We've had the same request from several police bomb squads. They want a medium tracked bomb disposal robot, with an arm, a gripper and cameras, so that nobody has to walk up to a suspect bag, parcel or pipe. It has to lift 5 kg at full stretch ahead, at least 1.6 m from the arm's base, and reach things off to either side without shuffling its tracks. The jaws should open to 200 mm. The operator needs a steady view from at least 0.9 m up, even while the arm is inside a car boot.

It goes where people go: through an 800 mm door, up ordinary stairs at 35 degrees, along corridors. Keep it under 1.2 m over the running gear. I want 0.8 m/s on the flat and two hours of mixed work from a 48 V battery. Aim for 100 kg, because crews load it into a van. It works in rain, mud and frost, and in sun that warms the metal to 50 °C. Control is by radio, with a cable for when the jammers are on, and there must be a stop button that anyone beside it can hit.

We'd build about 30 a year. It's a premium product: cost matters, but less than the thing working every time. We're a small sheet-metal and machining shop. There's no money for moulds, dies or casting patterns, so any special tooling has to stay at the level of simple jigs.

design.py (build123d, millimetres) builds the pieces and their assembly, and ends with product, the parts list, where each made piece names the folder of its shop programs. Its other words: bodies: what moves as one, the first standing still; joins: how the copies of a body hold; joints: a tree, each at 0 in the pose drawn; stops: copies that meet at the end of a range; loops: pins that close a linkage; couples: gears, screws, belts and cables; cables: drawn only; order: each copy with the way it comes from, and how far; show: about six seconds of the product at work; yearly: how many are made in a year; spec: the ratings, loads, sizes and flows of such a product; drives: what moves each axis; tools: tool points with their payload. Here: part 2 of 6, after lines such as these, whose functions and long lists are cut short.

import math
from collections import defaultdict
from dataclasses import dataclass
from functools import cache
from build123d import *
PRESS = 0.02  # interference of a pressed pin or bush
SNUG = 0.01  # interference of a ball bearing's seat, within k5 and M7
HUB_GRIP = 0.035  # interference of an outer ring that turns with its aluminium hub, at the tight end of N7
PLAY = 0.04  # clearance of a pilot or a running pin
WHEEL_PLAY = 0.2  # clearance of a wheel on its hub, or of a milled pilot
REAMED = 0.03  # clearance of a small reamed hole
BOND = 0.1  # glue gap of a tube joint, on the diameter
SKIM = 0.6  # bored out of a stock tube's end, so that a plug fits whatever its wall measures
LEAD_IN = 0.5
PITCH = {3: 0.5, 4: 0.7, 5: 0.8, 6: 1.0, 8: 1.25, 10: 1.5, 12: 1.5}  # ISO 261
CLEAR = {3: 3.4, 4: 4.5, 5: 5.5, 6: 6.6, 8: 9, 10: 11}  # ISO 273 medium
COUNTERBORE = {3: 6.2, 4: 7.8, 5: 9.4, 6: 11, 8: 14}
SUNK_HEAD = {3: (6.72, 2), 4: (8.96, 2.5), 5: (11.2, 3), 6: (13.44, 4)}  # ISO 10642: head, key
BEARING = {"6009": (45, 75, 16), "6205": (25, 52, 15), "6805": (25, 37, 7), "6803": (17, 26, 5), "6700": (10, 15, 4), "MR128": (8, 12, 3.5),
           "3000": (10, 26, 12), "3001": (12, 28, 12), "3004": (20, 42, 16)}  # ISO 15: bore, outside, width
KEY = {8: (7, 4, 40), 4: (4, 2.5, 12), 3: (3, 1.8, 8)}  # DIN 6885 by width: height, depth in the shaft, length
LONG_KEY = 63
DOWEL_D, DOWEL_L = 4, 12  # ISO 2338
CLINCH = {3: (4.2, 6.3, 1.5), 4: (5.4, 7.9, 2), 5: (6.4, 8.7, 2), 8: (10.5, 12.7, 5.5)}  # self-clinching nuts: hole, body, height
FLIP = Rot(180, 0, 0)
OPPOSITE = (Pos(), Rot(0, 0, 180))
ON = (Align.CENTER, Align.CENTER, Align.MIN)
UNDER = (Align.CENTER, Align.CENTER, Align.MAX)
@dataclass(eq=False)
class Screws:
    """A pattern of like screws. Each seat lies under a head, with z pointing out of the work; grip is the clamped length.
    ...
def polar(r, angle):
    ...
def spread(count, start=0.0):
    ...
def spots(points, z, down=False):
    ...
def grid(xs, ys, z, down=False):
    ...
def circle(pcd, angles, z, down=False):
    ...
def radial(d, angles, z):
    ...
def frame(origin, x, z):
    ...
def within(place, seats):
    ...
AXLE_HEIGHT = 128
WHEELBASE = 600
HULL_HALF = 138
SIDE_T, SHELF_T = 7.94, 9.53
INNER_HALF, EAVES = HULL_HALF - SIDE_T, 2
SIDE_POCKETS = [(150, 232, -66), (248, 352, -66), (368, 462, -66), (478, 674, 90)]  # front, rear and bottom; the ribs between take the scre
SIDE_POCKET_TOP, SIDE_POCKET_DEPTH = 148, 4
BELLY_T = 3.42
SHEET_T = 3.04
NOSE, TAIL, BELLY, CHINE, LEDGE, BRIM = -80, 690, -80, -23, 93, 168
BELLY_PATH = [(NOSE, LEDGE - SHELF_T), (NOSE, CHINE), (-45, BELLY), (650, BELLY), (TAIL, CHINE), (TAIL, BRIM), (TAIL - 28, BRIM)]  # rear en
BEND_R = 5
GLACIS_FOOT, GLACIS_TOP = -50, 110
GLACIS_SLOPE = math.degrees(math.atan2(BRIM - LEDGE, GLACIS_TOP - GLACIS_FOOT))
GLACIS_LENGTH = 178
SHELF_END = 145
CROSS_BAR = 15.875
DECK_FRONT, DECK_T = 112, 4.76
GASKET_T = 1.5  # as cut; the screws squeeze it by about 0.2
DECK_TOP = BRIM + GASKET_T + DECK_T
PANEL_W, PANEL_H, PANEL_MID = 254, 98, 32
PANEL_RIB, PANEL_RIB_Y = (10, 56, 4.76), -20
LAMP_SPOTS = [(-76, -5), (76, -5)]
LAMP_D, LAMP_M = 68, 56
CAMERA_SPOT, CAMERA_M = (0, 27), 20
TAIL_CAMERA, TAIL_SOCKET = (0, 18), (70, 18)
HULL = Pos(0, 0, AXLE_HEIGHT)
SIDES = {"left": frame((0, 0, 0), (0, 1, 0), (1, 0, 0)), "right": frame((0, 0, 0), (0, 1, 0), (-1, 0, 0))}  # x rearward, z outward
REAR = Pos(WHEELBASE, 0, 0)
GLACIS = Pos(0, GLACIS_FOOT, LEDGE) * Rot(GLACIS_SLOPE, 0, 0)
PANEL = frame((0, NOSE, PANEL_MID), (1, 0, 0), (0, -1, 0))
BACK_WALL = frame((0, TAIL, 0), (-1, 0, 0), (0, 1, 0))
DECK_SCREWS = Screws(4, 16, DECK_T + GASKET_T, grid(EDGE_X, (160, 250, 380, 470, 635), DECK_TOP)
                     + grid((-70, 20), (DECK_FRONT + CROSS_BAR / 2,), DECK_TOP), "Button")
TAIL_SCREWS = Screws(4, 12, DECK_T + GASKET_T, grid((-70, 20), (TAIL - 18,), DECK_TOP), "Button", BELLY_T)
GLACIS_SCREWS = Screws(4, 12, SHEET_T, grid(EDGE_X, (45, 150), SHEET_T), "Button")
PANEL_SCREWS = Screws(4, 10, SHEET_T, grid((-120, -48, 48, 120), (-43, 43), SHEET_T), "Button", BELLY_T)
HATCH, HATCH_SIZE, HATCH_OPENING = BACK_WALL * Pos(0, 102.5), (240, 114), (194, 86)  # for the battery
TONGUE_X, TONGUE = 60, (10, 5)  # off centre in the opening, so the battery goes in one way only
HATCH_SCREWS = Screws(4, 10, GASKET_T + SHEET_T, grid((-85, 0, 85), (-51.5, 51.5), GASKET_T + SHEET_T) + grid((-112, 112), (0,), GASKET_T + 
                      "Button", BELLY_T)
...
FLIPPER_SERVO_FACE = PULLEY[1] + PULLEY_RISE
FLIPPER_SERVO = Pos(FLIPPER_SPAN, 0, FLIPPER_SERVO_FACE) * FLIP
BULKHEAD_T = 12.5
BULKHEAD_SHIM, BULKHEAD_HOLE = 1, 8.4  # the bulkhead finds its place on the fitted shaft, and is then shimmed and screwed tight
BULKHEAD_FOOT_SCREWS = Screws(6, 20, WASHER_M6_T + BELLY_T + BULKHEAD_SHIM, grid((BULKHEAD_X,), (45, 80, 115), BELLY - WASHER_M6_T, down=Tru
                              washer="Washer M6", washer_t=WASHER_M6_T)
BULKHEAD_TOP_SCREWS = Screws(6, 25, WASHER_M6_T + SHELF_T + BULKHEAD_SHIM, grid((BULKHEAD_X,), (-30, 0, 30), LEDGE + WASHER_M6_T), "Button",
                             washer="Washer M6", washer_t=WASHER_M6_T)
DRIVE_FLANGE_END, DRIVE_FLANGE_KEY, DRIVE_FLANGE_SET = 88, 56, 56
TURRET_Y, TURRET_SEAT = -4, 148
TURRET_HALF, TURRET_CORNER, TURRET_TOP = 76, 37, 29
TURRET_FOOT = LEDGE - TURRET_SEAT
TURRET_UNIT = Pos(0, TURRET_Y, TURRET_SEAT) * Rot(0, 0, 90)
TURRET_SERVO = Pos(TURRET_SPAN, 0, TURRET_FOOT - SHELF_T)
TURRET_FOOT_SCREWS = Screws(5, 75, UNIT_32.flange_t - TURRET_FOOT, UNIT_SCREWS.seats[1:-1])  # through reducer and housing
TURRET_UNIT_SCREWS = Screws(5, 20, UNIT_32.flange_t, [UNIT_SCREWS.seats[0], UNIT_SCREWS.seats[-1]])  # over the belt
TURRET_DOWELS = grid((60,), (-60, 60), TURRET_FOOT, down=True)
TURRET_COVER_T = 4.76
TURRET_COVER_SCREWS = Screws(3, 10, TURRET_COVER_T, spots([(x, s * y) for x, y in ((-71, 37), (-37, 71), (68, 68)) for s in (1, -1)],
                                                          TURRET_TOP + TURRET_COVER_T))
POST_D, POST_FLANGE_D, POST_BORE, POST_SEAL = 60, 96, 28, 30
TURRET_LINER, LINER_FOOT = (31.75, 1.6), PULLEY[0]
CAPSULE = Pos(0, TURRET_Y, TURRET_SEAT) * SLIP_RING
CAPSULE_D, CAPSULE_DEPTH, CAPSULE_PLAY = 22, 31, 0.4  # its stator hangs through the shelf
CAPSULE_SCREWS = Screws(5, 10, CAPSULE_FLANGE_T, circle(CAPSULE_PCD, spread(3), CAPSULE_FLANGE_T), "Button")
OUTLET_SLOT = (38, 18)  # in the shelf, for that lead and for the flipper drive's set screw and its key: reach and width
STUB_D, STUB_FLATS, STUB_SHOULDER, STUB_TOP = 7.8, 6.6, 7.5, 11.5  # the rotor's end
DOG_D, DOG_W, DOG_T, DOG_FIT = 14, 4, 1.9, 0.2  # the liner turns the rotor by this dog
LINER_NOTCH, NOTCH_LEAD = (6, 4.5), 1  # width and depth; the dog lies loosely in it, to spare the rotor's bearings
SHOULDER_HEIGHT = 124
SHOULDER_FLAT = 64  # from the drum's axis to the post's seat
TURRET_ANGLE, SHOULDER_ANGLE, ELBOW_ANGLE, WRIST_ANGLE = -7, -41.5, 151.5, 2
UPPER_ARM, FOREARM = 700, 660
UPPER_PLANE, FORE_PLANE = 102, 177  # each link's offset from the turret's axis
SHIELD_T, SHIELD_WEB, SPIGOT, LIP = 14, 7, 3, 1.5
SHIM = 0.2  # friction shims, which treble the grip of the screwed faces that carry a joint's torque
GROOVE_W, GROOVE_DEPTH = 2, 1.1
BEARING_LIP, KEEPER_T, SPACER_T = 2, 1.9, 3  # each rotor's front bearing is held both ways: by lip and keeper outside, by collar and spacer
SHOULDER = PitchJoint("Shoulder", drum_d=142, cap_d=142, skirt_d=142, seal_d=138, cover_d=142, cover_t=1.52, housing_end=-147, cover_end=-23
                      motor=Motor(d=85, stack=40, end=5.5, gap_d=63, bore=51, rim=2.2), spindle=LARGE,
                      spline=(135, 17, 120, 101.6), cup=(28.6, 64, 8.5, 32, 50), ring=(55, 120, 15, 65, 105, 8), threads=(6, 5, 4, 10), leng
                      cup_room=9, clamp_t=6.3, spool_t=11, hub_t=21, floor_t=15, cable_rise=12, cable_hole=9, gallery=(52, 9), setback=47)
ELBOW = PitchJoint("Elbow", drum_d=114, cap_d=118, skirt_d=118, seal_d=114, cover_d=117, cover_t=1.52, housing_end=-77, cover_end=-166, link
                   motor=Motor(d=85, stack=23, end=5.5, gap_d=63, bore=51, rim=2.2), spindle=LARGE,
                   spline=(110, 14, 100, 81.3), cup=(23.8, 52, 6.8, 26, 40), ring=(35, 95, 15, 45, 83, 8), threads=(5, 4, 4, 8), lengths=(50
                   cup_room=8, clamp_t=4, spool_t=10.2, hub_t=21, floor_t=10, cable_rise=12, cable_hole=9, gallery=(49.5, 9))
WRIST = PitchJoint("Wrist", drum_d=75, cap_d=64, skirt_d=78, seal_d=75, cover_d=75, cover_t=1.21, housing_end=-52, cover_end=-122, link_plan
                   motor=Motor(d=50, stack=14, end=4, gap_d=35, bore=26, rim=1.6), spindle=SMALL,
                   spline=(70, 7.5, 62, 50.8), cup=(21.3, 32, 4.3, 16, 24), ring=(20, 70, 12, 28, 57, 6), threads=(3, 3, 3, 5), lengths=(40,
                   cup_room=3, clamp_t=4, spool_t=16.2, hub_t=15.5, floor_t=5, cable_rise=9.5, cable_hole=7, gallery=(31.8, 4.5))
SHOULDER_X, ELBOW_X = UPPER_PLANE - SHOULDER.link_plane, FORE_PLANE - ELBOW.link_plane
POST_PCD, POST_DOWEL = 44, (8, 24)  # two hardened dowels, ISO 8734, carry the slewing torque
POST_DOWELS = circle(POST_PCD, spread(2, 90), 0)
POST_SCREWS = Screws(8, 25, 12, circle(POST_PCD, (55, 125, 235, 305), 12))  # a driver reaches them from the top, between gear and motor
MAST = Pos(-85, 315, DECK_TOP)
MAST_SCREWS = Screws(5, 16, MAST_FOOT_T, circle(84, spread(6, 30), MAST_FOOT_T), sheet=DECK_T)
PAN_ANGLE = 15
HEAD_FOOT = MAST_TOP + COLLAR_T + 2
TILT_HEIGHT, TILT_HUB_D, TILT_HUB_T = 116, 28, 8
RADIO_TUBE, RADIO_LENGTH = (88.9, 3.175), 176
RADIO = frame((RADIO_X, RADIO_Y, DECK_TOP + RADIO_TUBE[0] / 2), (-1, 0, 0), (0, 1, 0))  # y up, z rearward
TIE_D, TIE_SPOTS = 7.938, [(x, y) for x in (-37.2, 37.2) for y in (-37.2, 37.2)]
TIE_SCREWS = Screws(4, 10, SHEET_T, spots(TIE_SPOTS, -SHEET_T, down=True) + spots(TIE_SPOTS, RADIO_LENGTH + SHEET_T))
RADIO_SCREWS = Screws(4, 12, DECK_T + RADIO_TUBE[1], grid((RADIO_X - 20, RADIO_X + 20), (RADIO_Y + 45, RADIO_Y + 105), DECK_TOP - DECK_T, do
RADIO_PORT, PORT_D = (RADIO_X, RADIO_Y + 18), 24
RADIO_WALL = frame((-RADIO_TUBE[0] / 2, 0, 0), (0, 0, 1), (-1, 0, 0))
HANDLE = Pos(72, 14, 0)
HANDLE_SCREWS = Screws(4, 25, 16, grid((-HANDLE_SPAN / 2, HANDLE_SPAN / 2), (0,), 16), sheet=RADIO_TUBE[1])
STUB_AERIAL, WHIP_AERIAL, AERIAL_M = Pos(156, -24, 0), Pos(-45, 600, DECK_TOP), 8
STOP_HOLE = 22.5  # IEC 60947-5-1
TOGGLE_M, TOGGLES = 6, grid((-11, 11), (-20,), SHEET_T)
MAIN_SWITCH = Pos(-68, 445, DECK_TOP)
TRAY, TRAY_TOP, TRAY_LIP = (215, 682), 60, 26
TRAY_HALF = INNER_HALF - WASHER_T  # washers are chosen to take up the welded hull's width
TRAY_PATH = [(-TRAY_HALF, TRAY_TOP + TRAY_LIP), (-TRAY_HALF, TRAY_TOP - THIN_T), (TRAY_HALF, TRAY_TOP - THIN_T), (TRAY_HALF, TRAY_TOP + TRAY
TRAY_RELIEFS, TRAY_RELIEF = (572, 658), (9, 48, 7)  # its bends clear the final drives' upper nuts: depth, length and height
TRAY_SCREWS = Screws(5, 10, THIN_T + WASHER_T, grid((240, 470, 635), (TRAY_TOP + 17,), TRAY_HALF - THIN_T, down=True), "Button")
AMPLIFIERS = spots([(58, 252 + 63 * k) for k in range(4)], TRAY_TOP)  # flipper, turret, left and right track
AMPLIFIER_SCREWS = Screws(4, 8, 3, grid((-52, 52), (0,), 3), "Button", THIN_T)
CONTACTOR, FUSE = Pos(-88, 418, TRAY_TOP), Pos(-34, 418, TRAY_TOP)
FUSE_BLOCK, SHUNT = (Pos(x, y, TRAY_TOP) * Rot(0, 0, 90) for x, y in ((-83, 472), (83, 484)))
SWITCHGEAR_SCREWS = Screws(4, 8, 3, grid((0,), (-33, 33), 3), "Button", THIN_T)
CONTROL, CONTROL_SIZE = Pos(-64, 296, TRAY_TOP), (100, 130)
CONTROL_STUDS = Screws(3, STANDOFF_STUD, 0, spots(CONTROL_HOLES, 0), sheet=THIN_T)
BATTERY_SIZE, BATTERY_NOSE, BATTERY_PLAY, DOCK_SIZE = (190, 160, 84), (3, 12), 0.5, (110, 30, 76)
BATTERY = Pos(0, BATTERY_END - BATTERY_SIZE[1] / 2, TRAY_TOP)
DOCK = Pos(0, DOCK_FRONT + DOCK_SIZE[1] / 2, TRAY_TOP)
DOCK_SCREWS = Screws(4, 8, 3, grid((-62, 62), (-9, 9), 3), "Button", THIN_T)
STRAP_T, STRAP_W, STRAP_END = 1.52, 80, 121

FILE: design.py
STRAP_HALF, STRAP_TOP = BATTERY_SIZE[0] / 2 + BATTERY_PLAY, BATTERY_SIZE[2] + BATTERY_PLAY
STRAP_PATH = [(-STRAP_END, 0), (-STRAP_HALF, 0), (-STRAP_HALF, STRAP_TOP), (STRAP_HALF, STRAP_TOP), (STRAP_HALF, 0), (STRAP_END, 0)]
STRAP_SCREWS = Screws(4, 6, STRAP_T, grid((-112, 112), (-30, 30), STRAP_T), "Button", THIN_T)
TRAY_NUTS = [*[(AMPLIFIER_SCREWS, place) for place in AMPLIFIERS], (SWITCHGEAR_SCREWS, CONTACTOR), (SWITCHGEAR_SCREWS, FUSE),
             (SWITCHGEAR_SCREWS, FUSE_BLOCK), (SWITCHGEAR_SCREWS, SHUNT), (CONTROL_STUDS, CONTROL), (DOCK_SCREWS, DOCK), (STRAP_SCREWS, BATTERY)]
THIN_R = 3  # inside radius of the bends in thin sheet

# ---------------------------------------------------------------- frames of the links: z along each link, x along its pitch axis
TURRET_FRAME = HULL * Pos(0, TURRET_Y, TURRET_SEAT) * Rot(0, 0, TURRET_ANGLE)
DRUM_FRAME = TURRET_FRAME * Pos(0, 0, SHOULDER_HEIGHT)
UPPER_FRAME = DRUM_FRAME * Rot(SHOULDER_ANGLE, 0, 0) * Pos(UPPER_PLANE, 0, 0)
FORE_FRAME = UPPER_FRAME * Pos(FORE_PLANE - UPPER_PLANE, 0, UPPER_ARM) * Rot(ELBOW_ANGLE, 0, 0)
HAND_FRAME = FORE_FRAME * Pos(0, 0, FOREARM) * Rot(WRIST_ANGLE, 0, 0)
ONWARD, BACKWARD = frame((0, 0, 0), (0, 0, 1), (1, 0, 0)), frame((0, 0, 0), (0, 0, -1), (1, 0, 0))
HOUSING_FRAME = {SHOULDER: DRUM_FRAME * Pos(SHOULDER_X, 0, 0) * BACKWARD,
                 ELBOW: UPPER_FRAME * Pos(ELBOW_X - UPPER_PLANE, 0, UPPER_ARM) * BACKWARD,
                 WRIST: HAND_FRAME * Pos(-WRIST.link_plane, 0, 0) * ONWARD}
HUB_FRAME = {SHOULDER: UPPER_FRAME * Pos(-SHOULDER.link_plane, 0, 0) * ONWARD,
             ELBOW: FORE_FRAME * Pos(-ELBOW.link_plane, 0, 0) * ONWARD,
             WRIST: FORE_FRAME * Pos(-WRIST.link_plane, 0, FOREARM) * BACKWARD}
MAST_FRAME = HULL * MAST
HEAD_FRAME = MAST_FRAME * Pos(0, 0, HEAD_FOOT) * Rot(0, 0, PAN_ANGLE)
CRADLE_FRAME = HEAD_FRAME * Pos(0, 0, TILT_HEIGHT)
LINK_PLUGS = {"turret": TURRET_FRAME * Pos(0, 0, 8), "upper arm": UPPER_FRAME * Pos(0, 0, 540), "forearm": FORE_FRAME * Pos(0, 0, 490),
              "mast": MAST_FRAME * Pos(0, 0, 170)}  # below the upper mast's foot, so it hangs free when that is lifted out; this one is ordered sealed, with caps
FLAT = Rot(90, 0, 0)  # lays a finger, link or crosshead into the plane of the pincer


# ================================================================ features that many pieces share
def section(*points, hollow=False, edge=LEAD_IN):
    """Half section through (diameter, z) corners. The metal's square outside edges are broken; hollow: the section is of a bore."""
    corners = [Vector(d / 2, z) for d, z in points]
    if sum(a.X * b.Y - b.X * a.Y for a, b in zip(corners, corners[1:] + corners[:1])) < 0:
        corners.reverse()
    outline = []
    for before, corner, after in zip(corners[-1:] + corners[:-1], corners, corners[1:] + corners[:1]):
        come, go = corner - before, after - corner
        turn = come.normalized().cross(go.normalized()).Z * (-1 if hollow else 1)
        if edge and turn > 0.999 and corner.X > 0 and min(come.length, go.length) > 2.8 * edge:
            outline += [corner - come.normalized() * edge, corner + go.normalized() * edge]
        else:
            outline.append(corner)
    with BuildSketch(Plane.XZ) as half:
        Polygon(*outline, align=None)
    return half.sketch


def turn(*points, edge=LEAD_IN):
    revolve(section(*points, edge=edge), Axis.Z)


def bore(mouth, *steps):
    """A stepped bore from the face at z = mouth; each step is (diameter, z where it ends) and has a lead-in."""
    inward = math.copysign(LEAD_IN, steps[0][1] - mouth)
    points, z = [(0, mouth), (steps[0][0] + 2 * LEAD_IN, mouth)], mouth + inward
    for d, end in steps:
        points += [(d, z), (d, end)]
        z = end
    revolve(section(*points, (0, z), hollow=True), Axis.Z, mode=Mode.SUBTRACT)


def groove(d, start, width=GROOVE_W, depth=GROOVE_DEPTH):
    return (d, start), (d - 2 * depth, start), (d - 2 * depth, start + width), (d, start + width)


def drill(seats, d, top, bottom):
    """Holes along each seat's axis, between two heights above it."""
    with Locations(*[seat * Pos(0, 0, bottom) for seat in seats]):
        Cylinder(d / 2, top - bottom, align=ON, mode=Mode.SUBTRACT)


def clearance(screws, at=Pos(), recess=0):
    seats = within(at, screws.seats)
    drill(seats, CLEAR[screws.m], 0.5, -screws.grip - 0.5)
    if recess:
        drill(seats, COUNTERBORE[screws.m], recess, 0)
    if screws.head == "Countersunk":
        head = SUNK_HEAD[screws.m][0]
        with Locations(*seats):
            Cone(screws.m / 2, head / 2, (head - screws.m) / 2, align=UNDER, mode=Mode.SUBTRACT)


def tap(screws, at=Pos(), through=0):
    """Threads for a pattern: right through a wall, or blind with room for the tap and its drill."""
    seats, pitch = within(at, screws.seats), PITCH[screws.m]
    drill(seats, screws.m, 0.5 - screws.grip, -screws.grip - through if through else -screws.length - 1.6 * pitch)
    if not through:
        drill(seats, round(screws.m - pitch + 0.01, 1), -screws.length, -screws.length - 3.4 * pitch)


def clinch_holes(screws, at=Pos()):
    drill(within(at, screws.seats), CLINCH[screws.m][0], 0.5 - screws.grip, -screws.grip - screws.sheet)


def dowel_seats(seats, at=Pos(), d=DOWEL_D, length=DOWEL_L, fit=-PRESS):
    """Blind reamed holes that hold dowels half way in, with room for the reamer's lead."""
    drill(within(at, seats), d + fit, 0, -length / 2)
    drill(within(at, seats), d - 0.2, 0, -length / 2 - 2)


def dowel_holes(seats, depth):
    drill(seats, DOWEL_D + REAMED, depth, 0)


def key_seat(d, width, z, sides=OPPOSITE[:1], length=0):
    """DIN 6885 pockets, the first on the +x side of a shaft."""
    _, depth, usual = KEY[width]
    for side in sides:
        with BuildSketch(Plane(side * boss_seat(d / 2 - depth, z))) as pocket:
            SlotOverall(length or usual, width)
        extrude(pocket.sketch, depth + 1, mode=Mode.SUBTRACT)


def keyway_top(d, width):
    return d / 2 + KEY[width][0] - KEY[width][1] + 0.3


def keyway(d, width, sides=OPPOSITE[:1]):
    """DIN 6885 keyways right through a hub, the first on its +x side."""
    with Locations(*sides):
        Box(keyway_top(d, width), width, 1000, align=(Align.MIN, Align.CENTER, Align.CENTER), mode=Mode.SUBTRACT)


def hollows(sketch):
    """The inside corners of a flat outline, where a cutter leaves its radius."""
    face = sketch.faces()[0]
    return [v for v in face.outer_wire().vertices()
            if sum(face.is_inside(Vector(v) + Vector(polar(0.2, a))) for a in spread(72, 1)) > 37]


def keyhole(d, width, face, z):
    """A barrel with a flat-faced boss toward +x."""
    with BuildSketch(Plane.XY.offset(z)) as outline:
        Circle(d / 2)
        Rectangle(face, width, align=(Align.MIN, Align.CENTER))
        fillet(hollows(outline), 9)
    return outline.sketch


def folded(plane, path, t, radius):
    """Edge view of a bent sheet whose metal lies to the left of the path."""
    points = [Vector(p) for p in path]
    ways = [(b - a).normalized() for a, b in zip(points, points[1:])]
    lefts = [Vector(-w.Y, w.X) for w in ways]
    other = [p + (a + b) * (t / (1 + a.dot(b))) for p, a, b in zip(points, lefts[:1] + lefts, lefts + lefts[-1:])]
    with BuildSketch(plane) as edge:
        Polygon(*points, *other[::-1], align=None)
        for k in range(1, len(points) - 1):
            inner, outer = (other[k], points[k]) if ways[k - 1].cross(ways[k]).Z > 0 else (points[k], other[k])
            fillet(edge.vertices().sort_by_distance(inner)[0], radius)
            fillet(edge.vertices().sort_by_distance(outer)[0], radius + t)
    return edge.sketch


def belt_stations(large, small, span, count, cord, start=0.0):
    """Evenly spaced places on a belt's inner face, x pointing outward; the cords lie so far above that face."""
    lean = math.asin((large - small) / span)
    runs = ((large + cord) * (math.pi / 2 + lean), span * math.cos(lean), (small + cord) * (math.pi / 2 - lean))
    stations = []
    for k in range(count):
        s = 2 * sum(runs) * (k + start) / count
        side, s = (1, s) if s <= sum(runs) else (-1, 2 * sum(runs) - s)
        straight = min(max(s - runs[0], 0), runs[1]) / runs[1]
        angle = math.pi - min(s, runs[0]) / (large + cord) - max(s - runs[0] - runs[1], 0) / (small + cord)
        x, y = polar(large + (small - large) * straight, side * math.degrees(angle))
        stations.append(Pos(x + span * straight, y) * Rot(0, 0, side * math.degrees(angle)))
    return stations


def wrap(large, small, span):
    """The area that a taut band round two circles encloses."""
    angle = math.degrees(math.acos((large - small) / span))
    (ax, ay), (bx, by) = polar(large, angle), polar(small, angle)
    with BuildSketch() as area:
        with BuildLine():
            ThreePointArc((ax, ay), (-large, 0), (ax, -ay))
            Line((ax, -ay), (span + bx, -by))
            ThreePointArc((span + bx, -by), (span + small, 0), (span + bx, by))
            Line((span + bx, by), (ax, ay))
        make_face()
    return area.sketch


def notch(radius, teeth, z, length):
    """A row of pockets for a track belt's lugs."""
    with BuildSketch() as one:
        Polygon((-NOTCH_H, -NOTCH_FLOOR / 2), (0.5, -NOTCH_MOUTH / 2), (0.5, NOTCH_MOUTH / 2), (-NOTCH_H, NOTCH_FLOOR / 2), align=None)
        fillet(one.vertices().group_by(Axis.X)[0], NOTCH_R)
    with BuildSketch(Plane.XY.offset(z)) as row:
        with PolarLocations(radius, teeth):
            add(one.sketch)
    extrude(row.sketch, length, mode=Mode.SUBTRACT)


def ring(inside, outside, height, z=0.0, edge=0.0):
    with BuildPart() as piece:
        turn((inside, z), (outside, z), (outside, z + height), (inside, z + height), edge=edge)
    return piece.part


def tube(size, start, end):
    d, wall = size
    turn((d - 2 * wall, start), (d, start), (d, end), (d - 2 * wall, end), edge=0)


def skimmed(size):
    """The bore of a tube's end."""
    return round(size[0] - 2 * size[1] + SKIM, 1)


def boss_seat(face, z):
    """The flat on a drum's boss that a link stands on; x points along the drum."""
    return frame((face, 0, z), (0, 0, 1), (1, 0, 0))


# ================================================================ hull
def make_side_plate():
    to_side = SIDES["left"].inverse()
    with BuildPart() as plate:
        with BuildSketch(Plane.XY.offset(INNER_HALF)) as outline:
            Polygon((NOSE, LEDGE), *BELLY_PATH[1:6], (GLACIS_TOP, BRIM), (GLACIS_FOOT, LEDGE), align=None)
            fillet([v for v in outline.vertices() if v.Y < 0], BEND_R + BELLY_T)
            Circle(AXLE_PILOT / 2, mode=Mode.SUBTRACT)
            with Locations(REAR):
                SlotCenterToCenter(TENSION_TRAVEL, DRIVE_SPIGOT + 0.4, mode=Mode.SUBTRACT)
        extrude(amount=SIDE_T)
        with BuildSketch(Plane.XY.offset(INNER_HALF)):
            for front, rear, bottom in SIDE_POCKETS:
                with Locations((front, bottom)):
                    RectangleRounded(rear - front, SIDE_POCKET_TOP - bottom, 10, align=Align.MIN)
        extrude(amount=SIDE_POCKET_DEPTH, mode=Mode.SUBTRACT)
        drill([Pos()], AXLE_FLANGE_D + 2, HULL_HALF, AXLE_SEAT)
        clearance(AXLE_SCREWS)
        for rail in RAILS:
            tap(RAIL_SCREWS, rail, through=SIDE_T)
        clinch_holes(DRIVE_SCREWS, REAR)
        tap(TENSION_SCREWS, REAR, through=SIDE_T)
        tap(TRAY_SCREWS, through=SIDE_T)
        tap(DECK_SCREWS, to_side)
        tap(GLACIS_SCREWS, to_side * GLACIS)
    return plate.part


def make_right_side_plate():
    with BuildPart() as plate:
        mirror(make_side_plate(), Plane.XY)
    return plate.part


def make_belly():
    with BuildPart() as belly:
        extrude(folded(Plane.YZ, BELLY_PATH, BELLY_T, BEND_R), INNER_HALF, both=True)
        drill(within(PANEL, spots(LAMP_SPOTS, 0)), LAMP_D - 2, 1, -BELLY_T - 1)
        drill(within(PANEL, spots([CAMERA_SPOT], 0)), CAMERA_M + 8, 1, -BELLY_T - 1)
        drill(within(BACK_WALL, spots([TAIL_CAMERA, TAIL_SOCKET], 0)), CAMERA_M + 0.4, 1, -BELLY_T - 1)
        with BuildSketch(HATCH):
            RectangleRounded(*HATCH_OPENING, 5)
            with Locations((-TONGUE_X, HATCH_OPENING[1] / 2)):
                Rectangle(*TONGUE, align=(Align.CENTER, Align.MAX), mode=Mode.SUBTRACT)
        extrude(amount=-BELLY_T, mode=Mode.SUBTRACT)
        clinch_holes(PANEL_SCREWS, PANEL)
        clinch_holes(HATCH_SCREWS, HATCH)
        clinch_holes(TAIL_SCREWS)
        drill(BULKHEAD_FOOT_SCREWS.seats, BULKHEAD_HOLE, 0, -BULKHEAD_FOOT_SCREWS.grip)
    return belly.part


def make_shelf():
    with BuildPart() as shelf:
        with BuildSketch(Plane.XY.offset(LEDGE - SHELF_T)):
            with Locations((0, (NOSE + SHELF_END) / 2)):
                Rectangle(2 * INNER_HALF, SHELF_END - NOSE)
            with Locations((0, TURRET_Y)):
                Circle((CAPSULE_D + CAPSULE_PLAY) / 2, mode=Mode.SUBTRACT)
                SlotOverall(*OUTLET_SLOT, align=(Align.MAX, Align.CENTER), mode=Mode.SUBTRACT)
            with Locations((0, TURRET_Y + TURRET_SPAN)):
                Circle((SERVO_PILOT + SERVO_SHIFT) / 2, mode=Mode.SUBTRACT)
            with Locations((-100, 45), (100, 45)):
                SlotOverall(150, 30, rotation=90, mode=Mode.SUBTRACT)
        extrude(amount=SHELF_T)
        tap(TURRET_FOOT_SCREWS, TURRET_UNIT, through=SHELF_T)
        tap(CAPSULE_SCREWS, CAPSULE, through=SHELF_T)
        drill(within(TURRET_UNIT * TURRET_SERVO, SERVO_SCREWS.seats), SERVO_SCREWS.m + SERVO_SHIFT, 0, -SERVO_SCREWS.grip)
        drill(BULKHEAD_TOP_SCREWS.seats, BULKHEAD_HOLE, 0, -BULKHEAD_TOP_SCREWS.grip)
        dowel_holes(within(TURRET_UNIT, TURRET_DOWELS), SHELF_T)
    return shelf.part


def make_cross_bar():
    with BuildPart() as bar:
        with Locations((0, DECK_FRONT + CROSS_BAR / 2, BRIM)):
            Box(2 * INNER_HALF, CROSS_BAR, CROSS_BAR, align=UNDER)
        tap(DECK_SCREWS)
    return bar.part


def make_deck():
    with BuildPart() as deck:
        with BuildSketch(Plane.XY.offset(DECK_TOP - DECK_T)):
            with Locations((0, (DECK_FRONT + TAIL) / 2)):
                RectangleRounded(2 * (HULL_HALF + EAVES), TAIL - DECK_FRONT, 3)
        extrude(amount=DECK_T)
        clearance(DECK_SCREWS)
        clearance(TAIL_SCREWS)
        clearance(RADIO_SCREWS)
        clinch_holes(MAST_SCREWS, MAST)
        drill([Pos(*RADIO_PORT, DECK_TOP)], PORT_D, 0, -DECK_T)
        drill([WHIP_AERIAL], AERIAL_M + 0.4, 0, -DECK_T)
        drill([MAST, MAIN_SWITCH], CAMERA_M + 0.4, 0, -DECK_T)
    return deck.part


def make_deck_gasket():
    with BuildPart() as gasket:
        with BuildSketch(Plane.XY.offset(BRIM)):
            with Locations((0, (DECK_FRONT + TAIL) / 2)):
                RectangleRounded(2 * (HULL_HALF + EAVES), TAIL - DECK_FRONT, 3)
                RectangleRounded(2 * INNER_HALF - 4, TAIL - DECK_FRONT - 52, 5, mode=Mode.SUBTRACT)
        extrude(amount=GASKET_T)
        clearance(DECK_SCREWS)
        clearance(TAIL_SCREWS)
    return gasket.part


def make_glacis():
    cut = (TURRET_Y + TURRET_HALF - GLACIS_FOOT) / math.cos(math.radians(GLACIS_SLOPE)) + 2
    with BuildPart() as glacis:
        with BuildSketch():
            Rectangle(2 * (HULL_HALF + EAVES), GLACIS_LENGTH, align=(Align.CENTER, Align.MIN))
            Rectangle(2 * TURRET_HALF + 0.8, cut, align=(Align.CENTER, Align.MIN), mode=Mode.SUBTRACT)
        extrude(amount=SHEET_T)
        clearance(GLACIS_SCREWS)
    return glacis.part


def make_front_panel():
    with BuildPart() as panel:
        with BuildSketch():
            RectangleRounded(PANEL_W, PANEL_H, 5)
        extrude(amount=SHEET_T)
        drill(spots(LAMP_SPOTS, 0), LAMP_M + 0.4, SHEET_T, 0)
        drill(spots([CAMERA_SPOT], 0), CAMERA_M + 0.4, SHEET_T, 0)
        clearance(PANEL_SCREWS)
    return panel.part


def make_panel_rib():
    width, length, t = PANEL_RIB
    with BuildPart() as rib:
        with BuildSketch():
            RectangleRounded(width, length, 2)
        extrude(amount=t)
    return rib.part


def hatch_layer(z, t):
    with BuildPart() as layer:
        with BuildSketch(Plane.XY.offset(z)):
            RectangleRounded(*HATCH_SIZE, 8)
        extrude(amount=t)
        clearance(HATCH_SCREWS)
    return layer.part


def make_battery_hatch():
    return hatch_layer(GASKET_T, SHEET_T)


def make_hatch_gasket():  # its middle keeps the battery in its dock
    return hatch_layer(0, GASKET_T)


def make_tray():
    with BuildPart() as tray:
        extrude(folded(Plane.XZ.offset(-TRAY[1]), TRAY_PATH, THIN_T, THIN_R), TRAY[1] - TRAY[0], dir=(0, -1, 0))
        drill(within(SIDES["left"], TRAY_SCREWS.seats), CLEAR[TRAY_SCREWS.m], 2 * HULL_HALF, -THIN_T)
        depth, length, height = TRAY_RELIEF
        with Locations(*grid((-TRAY_HALF, TRAY_HALF), TRAY_RELIEFS, TRAY_TOP)):
            Box(2 * depth, length, 2 * height, mode=Mode.SUBTRACT)
        for screws, place in TRAY_NUTS:
            clinch_holes(screws, place)
    return tray.part


def make_battery_strap():
    with BuildPart() as strap:
        extrude(folded(Plane.XZ, STRAP_PATH, STRAP_T, THIN_R), STRAP_W / 2, both=True)
        clearance(STRAP_SCREWS)
    return strap.part


def make_radio_box():
    side, wall = RADIO_TUBE
    with BuildPart() as box:
        with BuildSketch():
            Rectangle(side, side)
            Rectangle(side - 2 * wall, side - 2 * wall, mode=Mode.SUBTRACT)
        extrude(amount=RADIO_LENGTH)
        clearance(RADIO_SCREWS, RADIO.inverse())
        drill([RADIO.inverse() * Pos(*RADIO_PORT, DECK_TOP)], PORT_D, wall, 0)
        clearance(HANDLE_SCREWS, RADIO_WALL * HANDLE * Pos(0, 0, -wall))
        drill([RADIO_WALL * STUB_AERIAL], AERIAL_M + 0.4, 0, -wall)
    return box.part


def radio_end(seats, hole):
    with BuildPart() as plate:
        with BuildSketch():
            RectangleRounded(RADIO_TUBE[0], RADIO_TUBE[0], 2)
        extrude(amount=SHEET_T)
        drill(seats, hole, SHEET_T, -SHEET_T)
        drill(spots(TIE_SPOTS, 0), CLEAR[TIE_SCREWS.m], SHEET_T, 0)
    return plate.part


def make_radio_front():
    return radio_end(TOGGLES, TOGGLE_M + 0.3)


def make_radio_back():
    return radio_end([Pos()], STOP_HOLE)


def make_tie_bar():
    with BuildPart() as bar:
        Cylinder(TIE_D / 2, RADIO_LENGTH, align=ON)
        tap(TIE_SCREWS, Pos(*TIE_SPOTS[0]))
    return bar.part


# ================================================================ running gear
def track_belt(small, span, teeth, cleats, edges, rim):
    """An endless corded T20 belt with cleats outside; its guide horns run between a rim's two rows of teeth."""
    stations = belt_stations(WHEEL_R, small, span, teeth, CORD_DEPTH)
    with BuildPart() as belt:
        with BuildSketch(Plane.XY.offset(edges[0])):
            add(wrap(WHEEL_R + BELT_T, small + BELT_T, span))
            with Locations(*belt_stations(WHEEL_R, small, span, cleats, CORD_DEPTH)):
                Polygon((1, -CLEAT_FOOT / 2), (BELT_T, -CLEAT_FOOT / 2), (BELT_T + CLEAT_H, -CLEAT_TOP / 2),
                        (BELT_T + CLEAT_H, CLEAT_TOP / 2), (BELT_T, CLEAT_FOOT / 2), (1, CLEAT_FOOT / 2), align=None)
            add(wrap(WHEEL_R, small, span), mode=Mode.SUBTRACT)
            add(wrap(AXLE_HEIGHT, small + BELT_T + CLEAT_H, span), mode=Mode.INTERSECT)
            with Locations(*stations):
                Polygon((-LUG_H, -LUG_TIP / 2), (0.5, -LUG_FOOT / 2), (0.5, LUG_FOOT / 2), (-LUG_H, LUG_TIP / 2), align=None)
        extrude(amount=edges[1] - edges[0])
        for z in (rim[0] + TOOTH_W + HORN_PLAY, rim[1] - TOOTH_W - HORN_PLAY - HORN_W):
            with BuildSketch(Plane.XY.offset(z)):
                with Locations(*stations):
                    Polygon((-HORN_H, -HORN_TIP / 2), (0.5, -HORN_FOOT / 2), (0.5, HORN_FOOT / 2), (-HORN_H, HORN_TIP / 2), align=None)
            extrude(amount=HORN_W)
    return belt.part


def make_main_belt():
    return track_belt(WHEEL_R, WHEELBASE, MAIN_LUGS, MAIN_CLEATS, MAIN_BELT, MAIN_RIM)


def make_flipper_belt():
    return track_belt(TIP_R, FLIPPER_LENGTH, FLIPPER_LUGS, FLIPPER_CLEATS, FLIPPER_RIM, FLIPPER_RIM)


def dropped_rim(inner, outer):
    """Corners of a rim: across its two rows of teeth and the well between them, and back under the outer row."""
    step = outer - TOOTH_W + WELL_WALL
    return ((2 * WHEEL_R, inner), *groove(2 * WHEEL_R, inner + TOOTH_W, outer - inner - 2 * TOOTH_W, WELL_DEPTH), (2 * WHEEL_R, outer),
            (RIM_BORE, outer), (RIM_BORE, step), (WELL_BORE, step))

def finish_wheel(rim, screws):
    """Cuts the teeth and pierces the web."""
    notch(WHEEL_R, WHEEL_TEETH, rim[0], rim[1] - rim[0])
    drill(circle(WEB_WINDOW_PCD, spread(WEB_WINDOWS, 15), 0), WEB_WINDOW, rim[1], rim[0])
    clearance(screws)


def make_main_wheel():
    (back, front), step = MAIN_WEB, MAIN_RIM[0] + TOOTH_W - WELL_WALL
    with BuildPart() as wheel:
        turn((HUB_D, back), (WELL_BORE, back), (WELL_BORE, step), (RIM_BORE, step), (RIM_BORE, MAIN_RIM[0]), *dropped_rim(*MAIN_RIM), (WELL_BORE, front), (HUB_D, front))
        finish_wheel(MAIN_RIM, WHEEL_SCREWS)
    return wheel.part


def make_flipper_wheel():
    inner, pilot = FLIPPER_RIM[0], BEARING["6009"][1] - WHEEL_PLAY
    with BuildPart() as wheel:
        turn((pilot - 7, inner - SPIGOT), (pilot, inner - SPIGOT), (pilot, inner), *dropped_rim(*FLIPPER_RIM), (WELL_BORE, FLIPPER_WEB), (pilot - 7, FLIPPER_WEB))
        finish_wheel(FLIPPER_RIM, FLIPPER_WHEEL_SCREWS)
    return wheel.part


def make_front_axle():
    seat, clip = BEARING["6009"][0] + SNUG, AXLE_BEARINGS[1] + BEARING["6009"][2]
    pilot, neck, pocket = AXLE_PILOT - 0.1, HUB_SEAL[0] - 1, BEARING["6805"][1] - SNUG
    with BuildPart() as axle:
        turn((AXLE_BORE, HULL_HALF - 7), (pilot, HULL_HALF - 7), (pilot, AXLE_SEAT), (AXLE_FLANGE_D, AXLE_SEAT), (AXLE_FLANGE_D, AXLE_FLANGE),
             (neck, AXLE_FLANGE), (neck, AXLE_SLEEVE), (AXLE_LAND, AXLE_SLEEVE), (AXLE_LAND, AXLE_BEARINGS[0]), (seat, AXLE_BEARINGS[0]), *groove(seat, clip, 1.85, 1.26),  # DIN 471, 45
             (seat, AXLE_END), (pocket, AXLE_END), (pocket, SHAFT_BEARING), (AXLE_BORE, SHAFT_BEARING))
        tap(AXLE_SCREWS, through=AXLE_FLANGE - AXLE_SEAT)
    return axle.part


def make_front_hub():
    seat, (near, far) = BEARING["6009"][1] - HUB_GRIP, (AXLE_BEARINGS[0] + BEARING["6009"][2], AXLE_BEARINGS[1])
    with BuildPart() as hub:
        turn((seat, HUB_START), (seat + 14, HUB_START), (seat + 14, HUB_FLANGE), (HUB_FLANGE_D, HUB_FLANGE), (HUB_FLANGE_D, MAIN_WEB[0]), (HUB_D - WHEEL_PLAY, MAIN_WEB[0]),
             *groove(HUB_D - WHEEL_PLAY, *HUB_WAIST), (HUB_D - WHEEL_PLAY, FLIPPER_RIM[0]), (seat, FLIPPER_RIM[0]), (seat, far), (seat - 6, far), (seat - 6, near), (seat, near))
        tap(WHEEL_SCREWS, through=MAIN_WEB[0] - HUB_FLANGE)
        tap(FLIPPER_WHEEL_SCREWS)
    return hub.part


def make_rear_hub():
    start, end = DRIVE_BEARINGS[1] + BEARING["6205"][2], DRIVE_SHAFT[1] + 1
    with BuildPart() as hub:
        turn((SHAFT_D + PLAY, start), (HUB_LAND, start), (HUB_LAND, HUB_FLANGE), (HUB_FLANGE_D, HUB_FLANGE), (HUB_FLANGE_D, MAIN_WEB[0]),
             (HUB_D - WHEEL_PLAY, MAIN_WEB[0]), (HUB_D - WHEEL_PLAY, MAIN_WEB[1]), (KEYED_BOSS + 6, MAIN_WEB[1]), (KEYED_BOSS + 6, end), (SHAFT_D + PLAY, end))
        keyway(SHAFT_D, 8)
        tap(WHEEL_SCREWS, through=MAIN_WEB[0] - HUB_FLANGE)
    return hub.part


def wear_sleeve(seal, stock=0.0):
    """A lip seal's track, with a long lead-in for the lip at its upper end; stock is what grinding takes off each side."""
    inside, outside = seal[0] - 2 * (WEAR_WALL + stock), seal[0] + 2 * stock
    with BuildPart() as sleeve:
        turn((inside, 0), (outside, 0), (outside, WEAR_LENGTH - WEAR_LEAD * (1 + stock / LEAD_IN)), (seal[0] - 2 * LEAD_IN, WEAR_LENGTH), (inside, WEAR_LENGTH), edge=0)
        chamfer(sleeve.faces().sort_by(Axis.Z)[0].inner_wires()[0].edges(), 0.3 + stock)
    return sleeve.part


def make_axle_sleeve():
    return wear_sleeve(HUB_SEAL)


def make_flange_sleeve():
    return wear_sleeve(OUTER_SEAL)


def make_hub_sleeve():
    return wear_sleeve(DRIVE_SEAL)


def end_screw(m, z, gap=1):
    """The screw and washer that hold a hub, whose outer face lies at z, on a shaft's end."""
    return Screws(m, 20, WASHER[m][1] + gap, spots([(0, 0)], z + WASHER[m][1]))


def make_drive_shaft():
    (start, end), seat = DRIVE_SHAFT, SHAFT_D + SNUG
    near, far = DRIVE_BEARINGS[0] + BEARING["6205"][2], DRIVE_BEARINGS[1]
    with BuildPart() as shaft:
        turn((0, start), (seat, start), *groove(seat, DRIVE_BEARINGS[0] - 1.3, 1.3, 0.56), (seat, near),  # DIN 471, 25
             (SHAFT_D + 5, near), (SHAFT_D + 5, far), (seat, far), (seat, end), (0, end))
        for z in DRIVE_KEYS:
            key_seat(SHAFT_D, 8, z)
        tap(end_screw(8, end + 1))
    return shaft.part


def drive_housing_body():
    seat, near, far = BEARING["6205"][1] - SNUG, DRIVE_BEARINGS[0] + BEARING["6205"][2], DRIVE_BEARINGS[1]
    with BuildPart() as body:
        turn((seat, DRIVE_FACE), (DRIVE_SPIGOT, DRIVE_FACE), (DRIVE_SPIGOT, HULL_HALF), (DRIVE_FLANGE_D, HULL_HALF), (DRIVE_FLANGE_D, DRIVE_FLANGE),
             (DRIVE_NOSE_D, DRIVE_FLANGE), (DRIVE_NOSE_D, DRIVE_NOSE), (seat, DRIVE_NOSE), (seat, far), (seat - 6, far), (seat - 6, near), (seat, near))
    return body.part


def make_drive_housing():
    inside, width, depth = FACE_GROOVE
    with BuildPart() as housing:
        add(drive_housing_body())
        Box(*DRIVE_FLATS, DRIVE_NOSE, align=ON, mode=Mode.INTERSECT)
        add(ring(inside, inside + 2 * width, depth, HULL_HALF), mode=Mode.SUBTRACT)
        clearance(GEARBOX_SCREWS)
        with BuildSketch(*DRIVE_SCREWS.seats):
            SlotCenterToCenter(TENSION_TRAVEL, CLEAR[DRIVE_SCREWS.m])
        extrude(amount=-DRIVE_SCREWS.grip, mode=Mode.SUBTRACT)
    return housing.part


def make_tension_block():
    with BuildPart() as block:
        with Locations((TENSION_X, 0, HULL_HALF)):
            Box(*TENSION_BLOCK, align=ON)
        clearance(TENSION_SCREWS)
        drill([JACK], JACK_M, JACK_LENGTH, 0)
    return block.part


def make_track_rail():
    with BuildPart() as rail:
        extrude(folded(Plane.YZ, RAIL_PATH, THIN_T, THIN_R), RAIL_LENGTH / 2, both=True)
        with BuildSketch(Plane.XZ.offset(-SKIRT_HALF)):
            with Locations(*RAIL_WINDOWS):
                SlotOverall(90, 18)
            with Locations(*[(x, TRACK_MID) for x in WEB_SPOTS]):
                Rectangle(THIN_T + 0.3, WEB_TAB + 0.3)
        extrude(amount=THIN_T, mode=Mode.SUBTRACT)
        clearance(RAIL_SCREWS)
        clinch_holes(SKIRT_SCREWS)
        clearance(GUIDE_SCREWS, GUIDE * Pos(0, -THIN_T))
    return rail.part


def make_rail_web():
    foot = HULL_HALF + THIN_T
    with BuildPart() as web:
        with BuildSketch() as outline:
            with Locations((0, (foot + WEB_REACH) / 2)):
                Rectangle(2 * (SKIRT_HALF - THIN_T), WEB_REACH - foot)
                chamfer(outline.vertices(), THIN_R + 1)
                Circle(WEB_HOLE / 2, mode=Mode.SUBTRACT)
            with Locations((SKIRT_HALF - THIN_T, TRACK_MID), (THIN_T - SKIRT_HALF, TRACK_MID)):
                Rectangle(2 * THIN_T, WEB_TAB)
        extrude(amount=THIN_T)
    return web.part


def make_skirt():
    with BuildPart() as skirt:
        with BuildSketch(Plane.XY.offset(SKIRT_FACE)):
            RectangleRounded(SKIRT[1] - SKIRT[0], 2 * SKIRT_HALF, 5)
        extrude(amount=THIN_T)
        for angle in (0, 180):
            clearance(SKIRT_SCREWS, Rot(0, 0, angle))
    return skirt.part


def make_belt_guide():
    half = GUIDE_LENGTH / 2
    with BuildPart() as guide:
        with BuildSketch() as outline:
            Polygon((-half, 0), (half, 0), (half, GUIDE_H), (-half, GUIDE_H), align=None)
            fillet(outline.vertices().group_by(Axis.Y)[-1], 25)
            with Locations(*GUIDE_WINDOWS):
                SlotOverall(54, 26, mode=Mode.SUBTRACT)
        extrude(amount=GUIDE_T / 2, both=True)
        clearance(GUIDE_SCREWS, recess=GUIDE_H)
    return guide.part


# ================================================================ flippers
def make_flipper_shaft():
    with BuildPart() as shaft:
        turn((0, -FLIPPER_SHAFT_HALF), (SHAFT_D + SNUG, -FLIPPER_SHAFT_HALF), (SHAFT_D + SNUG, FLIPPER_SHAFT_HALF), (0, FLIPPER_SHAFT_HALF), edge=0.3)
        for z in (-FLIPPER_KEY, FLIPPER_KEY):
            key_seat(SHAFT_D, 8, z, OPPOSITE)
        key_seat(SHAFT_D, 8, FLIPPER_SEAT - DRIVE_FLANGE_KEY, OPPOSITE, LONG_KEY)
        for end in (Pos(), FLIP):
            tap(end_screw(8, FLIPPER_SHAFT_HALF, gap=0), end)
    return shaft.part


def make_flipper_flange():
    (start, step, end), boss = FLIPPER_FLANGE, OUTER_SEAL[0] - 1
    with BuildPart() as flange:
        turn((SHAFT_D + PLAY, start), (FLANGE_LAND, start), (FLANGE_LAND, FLANGE_SLEEVE), (boss, FLANGE_SLEEVE), (boss, step),
             (FLIPPER_FLANGE_D, step), (FLIPPER_FLANGE_D, end), (SHAFT_D + PLAY, end))
        keyway(SHAFT_D, 8, OPPOSITE)
        tap(FLIPPER_HUB_SCREWS, through=end - step)
        drill(SPRING_PINS, SPRING_PIN_D, 0, -SPRING_PIN_L)
    return flange.part


def make_flipper_hub():
    foot, (near, far, half) = FLIPPER_FLANGE[2], FLIPPER_BLOCK
    with BuildPart() as hub:
        with BuildSketch(Plane.XY.offset(foot)) as crank:
            Circle(FLIPPER_FLANGE_D / 2 + 2)
            Polygon((0, -25), (0, 25), (near, half), (far, half), (far, -half), (near, -half), align=None)
            fillet(hollows(crank), 10)
        extrude(amount=FLIPPER_HUB_T)
        with Locations(((near + far) / 2, 0, foot)):
            Box(near - far, 2 * half, PLATE_FACE - foot, align=ON)
        bore(foot, (WASHER[8][0] + 0.2, foot + WASHER[8][1]))  # traps the shaft's end washer, which locates the flipper both ways
        drill([Pos()], COUNTERBORE[8], foot + FLIPPER_HUB_T, foot)
        clearance(FLIPPER_HUB_SCREWS)
        drill(SPRING_PINS, SPRING_PIN_D, 0, -SPRING_PIN_L)
    return hub.part


def make_flipper_plate():
    (root, deep), (nose, shallow) = PLATE_ROOT, PLATE_NOSE
    with BuildPart() as plate:
        with BuildSketch(Plane.XY.offset(PLATE_FACE)) as outline:
            Polygon((root, -deep), (root, deep), (nose, shallow), (nose, -shallow), align=None)
            with Locations(TIP):
                Circle(TIP_R + 4, mode=Mode.SUBTRACT)
            fillet([v for v in outline.vertices() if abs(v.Y) > shallow - 1], 5)
        extrude(amount=PLATE_T)
        with BuildSketch(*BEAM_SCREWS.seats):
            SlotOverall(*BEAM_SLOT)
        extrude(amount=-BEAM_SCREWS.grip, mode=Mode.SUBTRACT)
    return plate.part


def make_flipper_guard():
    with BuildPart() as guard:
        with BuildSketch(Plane.XY.offset(BEAM[0])) as outline:
            add(wrap(WHEEL_R - WELL_DEPTH, TIP_R - WELL_DEPTH, FLIPPER_LENGTH), rotation=180)
            Circle(WHEEL_R + 5, mode=Mode.SUBTRACT)
            with Locations(TIP):
                Circle(TIP_R + 3, mode=Mode.SUBTRACT)
            fillet([v for v in outline.vertices() if abs(v.Y) > 1], 2)
        extrude(amount=-GUARD_T)
        clearance(GUARD_SCREWS)
    return guard.part


def make_flipper_beam():
    (inner, outer), (_, seat, width) = BEAM, BEARING["3001"]
    start, end = (FLIPPER_LENGTH + x for x in BEAM_PAD)
    with BuildPart() as beam:
        with BuildSketch(Plane.XY.offset(inner)):
            with Locations((start, 0)):
                add(wrap(BEAM_HALF, BEAM_NOSE, start), rotation=180)
                Rectangle(end - start, 2 * BEAM_HALF, align=(Align.MIN, Align.CENTER))
        extrude(amount=outer - inner)
        with Locations(((start + end) / 2, 0, outer)):
            Box(end - start, 2 * BEAM_HALF, PLATE_FACE - outer, align=ON)
        with BuildSketch(Plane.XY.offset(inner)):
            with Locations(((start + end) / 2, 0)):
                SlotOverall(end - start - 16, 30)
        extrude(amount=PLATE_FACE - inner, mode=Mode.SUBTRACT)
        bore(outer, (seat - SNUG, TIP_BEARING))
        drill([Pos()], seat - 4, TIP_BEARING, inner)
        drill([Pos(0, 0, TIP_BEARING + width)], *TIP_GROOVE, 0)
        tap(BEAM_SCREWS, TIP.inverse())
        tap(GUARD_SCREWS, TIP.inverse())
    return beam.part


def make_tip_axle():  # its end washers seat on steel, so the screws don't clamp through the plastic wheels
    d = BEARING["3001"][0] + SNUG
    with BuildPart() as axle:
        turn((0, -TIP_HALF), (d, -TIP_HALF), (d, TIP_HALF), (0, TIP_HALF))
        for end in (Pos(), FLIP):
            tap(end_screw(6, TIP_HALF, gap=0), end)
        key_seat(BEARING["3001"][0], TIP_KEY, TIP_KEY_AT, (Pos(), FLIP))
    return axle.part


def make_tip_wheel():
    d, boss, outer = BEARING["3001"][0] + PLAY + REAMED, BEARING["3001"][2] / 2, TIP_HALF + TIP_DISH
    dish = round(2 * (TIP_R - NOTCH_H)) - 8
    with BuildPart() as wheel:
        turn((d, boss), (TIP_BOSS, boss), (TIP_BOSS, outer - TOOTH_W), (2 * TIP_R, outer - TOOTH_W), (2 * TIP_R, outer), (dish, outer), (dish, outer - TIP_DISH), (d, outer - TIP_DISH))
        notch(TIP_R, TIP_TEETH, outer - TOOTH_W, TOOTH_W)
        keyway(BEARING["3001"][0], TIP_KEY)
    return wheel.part


def make_bulkhead():
    top, bottom, front = SHELF_T + BULKHEAD_SHIM - LEDGE, -BELLY - BELLY_T - BULKHEAD_SHIM, -UNIT_32.flange_d / 2
    half = SERVO_FLANGE / 2 + 4
    with BuildPart() as plate:
        with BuildSketch() as outline:
            Polygon((front, -35), (-58, top), (60, top), (125, -half), (FLIPPER_SPAN + half, -half), (FLIPPER_SPAN + half, half), (125, half),
                    (125, bottom), (-30, bottom), (-55, 52), (front, 18), align=None)
            fillet(hollows(outline), 9)
        extrude(amount=-BULKHEAD_T)
        with Locations((FLIPPER_SPAN + half, 0, 0)):  # the pad that sets the servo's pulley in line
            Box(2 * half + 14, 2 * half, SHELF_T - FLIPPER_SERVO_FACE, align=(Align.MAX, Align.CENTER, Align.MAX))
            Box(2 * half, 4 * half, -FLIPPER_SERVO_FACE, align=(Align.MAX, Align.CENTER, Align.MAX), mode=Mode.SUBTRACT)
        bore(0, (UNIT_32.body_d + PLAY, -BULKHEAD_T))
        drill([FLIPPER_SERVO], SERVO_PILOT + SERVO_SHIFT, SHELF_T, 0)
        drill(spots([(98, -15), (98, 30)], 0), 34, 0, -BULKHEAD_T)
        drill(within(FLIPPER_SERVO, SERVO_SCREWS.seats), SERVO_SCREWS.m + SERVO_SHIFT, 0, -SERVO_SCREWS.grip)
        tap(UNIT_SCREWS, through=BULKHEAD_T)
        tap(BULKHEAD_FOOT_SCREWS, FLIPPER_UNIT.inverse())
        tap(BULKHEAD_TOP_SCREWS, FLIPPER_UNIT.inverse())
    return plate.part


def make_drive_flange():
    face, pilot, d = UNIT_32.face, UNIT_32.shaft_d + 5 - PLAY, UNIT_32.output_pcd + 14
    with BuildPart() as flange:
        turn((SHAFT_D + PLAY, face - LIP), (pilot, face - LIP), (pilot, face), (d, face), (d, face + OUTPUT_FLANGE_T), (KEYED_BOSS, face + OUTPUT_FLANGE_T),
             (KEYED_BOSS, DRIVE_FLANGE_END), (SHAFT_D + PLAY, DRIVE_FLANGE_END))
        keyway(SHAFT_D, 8, OPPOSITE)
        clearance(OUTPUT_SCREWS)
        drill(radial(SHAFT_D, (270,), DRIVE_FLANGE_SET), 6, 10, -2)
    return flange.part


def htd_grooves(radius, teeth, start, end):
    with BuildSketch(Plane.XY.offset(start)) as grooves:
        with PolarLocations(radius + 0.4, teeth):
            SlotOverall(5.4, 3.5)
    extrude(grooves.sketch, end - start, mode=Mode.SUBTRACT)


def make_large_pulley():
    (low, high), pilot, web = PULLEY, UNIT_32.input_d + PLAY, UNIT_32.input_end - PULLEY_SCREWS.grip
    with BuildPart() as pulley:
        turn((UNIT_32.bore, web), (UNIT_32.input_d, web), (UNIT_32.input_d, low), (2 * LARGE_R, low), (2 * LARGE_R, high), (pilot, high),
             (pilot, UNIT_32.input_end), (UNIT_32.bore, UNIT_32.input_end))
        htd_grooves(LARGE_R, LARGE_TEETH, low, high)
        clearance(PULLEY_SCREWS)
    return pulley.part


# ================================================================ turret
def turret_outline(z):
    half, flat = TURRET_HALF, TURRET_HALF - TURRET_CORNER
    with BuildSketch(Plane.XY.offset(z)) as outline:
        Polygon((-half, -flat), (-flat, -half), (half, -half), (half, half), (-flat, half), (-half, flat), align=None)
        fillet(outline.vertices(), 3)
    return outline.sketch


def stub_section(z, play=0):
    """The end of the slip ring's rotor, with its two flats."""
    with BuildSketch(Plane.XY.offset(z)) as stub:
        Circle((STUB_D + play) / 2)
        Rectangle(STUB_FLATS + play, 2 * STUB_D, mode=Mode.INTERSECT)
    return stub.sketch


def make_turret_housing():
    with BuildPart() as housing:
        extrude(turret_outline(TURRET_FOOT), TURRET_TOP - TURRET_FOOT)
        bore(TURRET_TOP, (UNIT_32.flange_d + 1, 0), (UNIT_32.body_d + PLAY, -12))
        bore(TURRET_FOOT, (UNIT_32.body_d + 2, -12))
        with Locations((TURRET_HALF / 2, 0, TURRET_FOOT)):  # way for the belt
            Box(TURRET_HALF, 84, PULLEY[1] - TURRET_FOOT + 3, align=ON, mode=Mode.SUBTRACT)
        clearance(TURRET_FOOT_SCREWS)
        dowel_seats(TURRET_DOWELS)
        tap(TURRET_UNIT_SCREWS)
        tap(TURRET_COVER_SCREWS)
    return housing.part


def make_turret_cover():
    with BuildPart() as cover:
        extrude(turret_outline(TURRET_TOP), TURRET_COVER_T)
        bore(TURRET_TOP, (POST_FLANGE_D + 0.2, TURRET_TOP + TURRET_COVER_T))
        clearance(TURRET_COVER_SCREWS)
    return cover.part


def make_turret_post():
    face, top, pilot, liner = UNIT_32.face, SHOULDER_HEIGHT - SHOULDER_FLAT, UNIT_32.shaft_d + 5 - PLAY, TURRET_LINER[0] + BOND
    with BuildPart() as post:
        turn((liner, face - LIP), (pilot, face - LIP), (pilot, face + SHIM), (POST_FLANGE_D, face + SHIM), *groove(POST_FLANGE_D, POST_SEAL),
             (POST_FLANGE_D, face + OUTPUT_FLANGE_T), (POST_D, face + OUTPUT_FLANGE_T), (POST_D, top), (POST_BORE, top),
             (POST_BORE, face + OUTPUT_FLANGE_T), (liner, face + OUTPUT_FLANGE_T))
        clearance(OUTPUT_SCREWS)
        tap(POST_SCREWS, Pos(0, 0, top))
        dowel_seats(POST_DOWELS, Pos(0, 0, top), *POST_DOWEL)
    return post.part


def make_turret_liner():
    width, depth = LINER_NOTCH
    with BuildPart() as liner:
        tube(TURRET_LINER, LINER_FOOT, UNIT_32.face + OUTPUT_FLANGE_T)
        with BuildSketch(Plane.XZ):
            with Locations((0, LINER_FOOT)):
                Rectangle(width, depth, align=(Align.CENTER, Align.MIN))
                Trapezoid(width + 2 * NOTCH_LEAD, NOTCH_LEAD, 45, align=(Align.CENTER, Align.MIN))
        extrude(amount=TURRET_LINER[0], both=True, mode=Mode.SUBTRACT)
    return liner.part


def make_slip_ring_dog():
    with BuildPart() as dog:
        with BuildSketch() as outline:
            Circle(DOG_D / 2)
            RectangleRounded(DOG_W, round(TURRET_LINER[0]), LEAD_IN)
            fillet(hollows(outline), 1)
        extrude(amount=DOG_T)
        extrude(stub_section(0, DOG_FIT), DOG_T, mode=Mode.SUBTRACT)
    return dog.part


# ================================================================ the three drum joints
def housing_bores(j):
    """Seats of gear set, front bearing and stator, with their threads and the way for the leads."""
    _, bearing_d, bearing_w = BEARING[j.spindle.bearing]
    bore(LIP, (j.spline[0] + PLAY, -j.spline[1]), (round(j.spline[3]) + 2, j.web), (bearing_d - SNUG, j.front_bearing))
    bore(j.housing_end, (j.motor.d + PLAY, j.stack_top), (j.motor.d - 2 * j.motor.rim, j.front_bearing - BEARING_LIP), (bearing_d - 2.5, j.web))
    tap(j.spindle.keeper_screws, Pos(0, 0, j.web), through=bearing_w + BEARING_LIP)
    tap(j.spline_screws)
    tap(j.shield_screws)
    with BuildSketch(Plane.XY.offset(j.housing_end)) as gap:
        with Locations((j.gallery[0] - 8, 0)):
            SlotCenterToCenter(16, j.gallery[1] + 1)
    extrude(gap.sketch, j.stack_foot - j.housing_end - 4, mode=Mode.SUBTRACT)


def cable_entry(j, face, z):
    """A slot under the link's foot, and the gallery from it past the stator."""
    radius, d = j.gallery
    with BuildSketch(Plane(boss_seat(face, z - 10))) as slot:
        SlotOverall(30, d + 3)
    extrude(slot.sketch, radius - d / 2 - 0.5 - face, mode=Mode.SUBTRACT)
    drill([Pos(radius, 0, 0)], d, z - 15, j.housing_end)
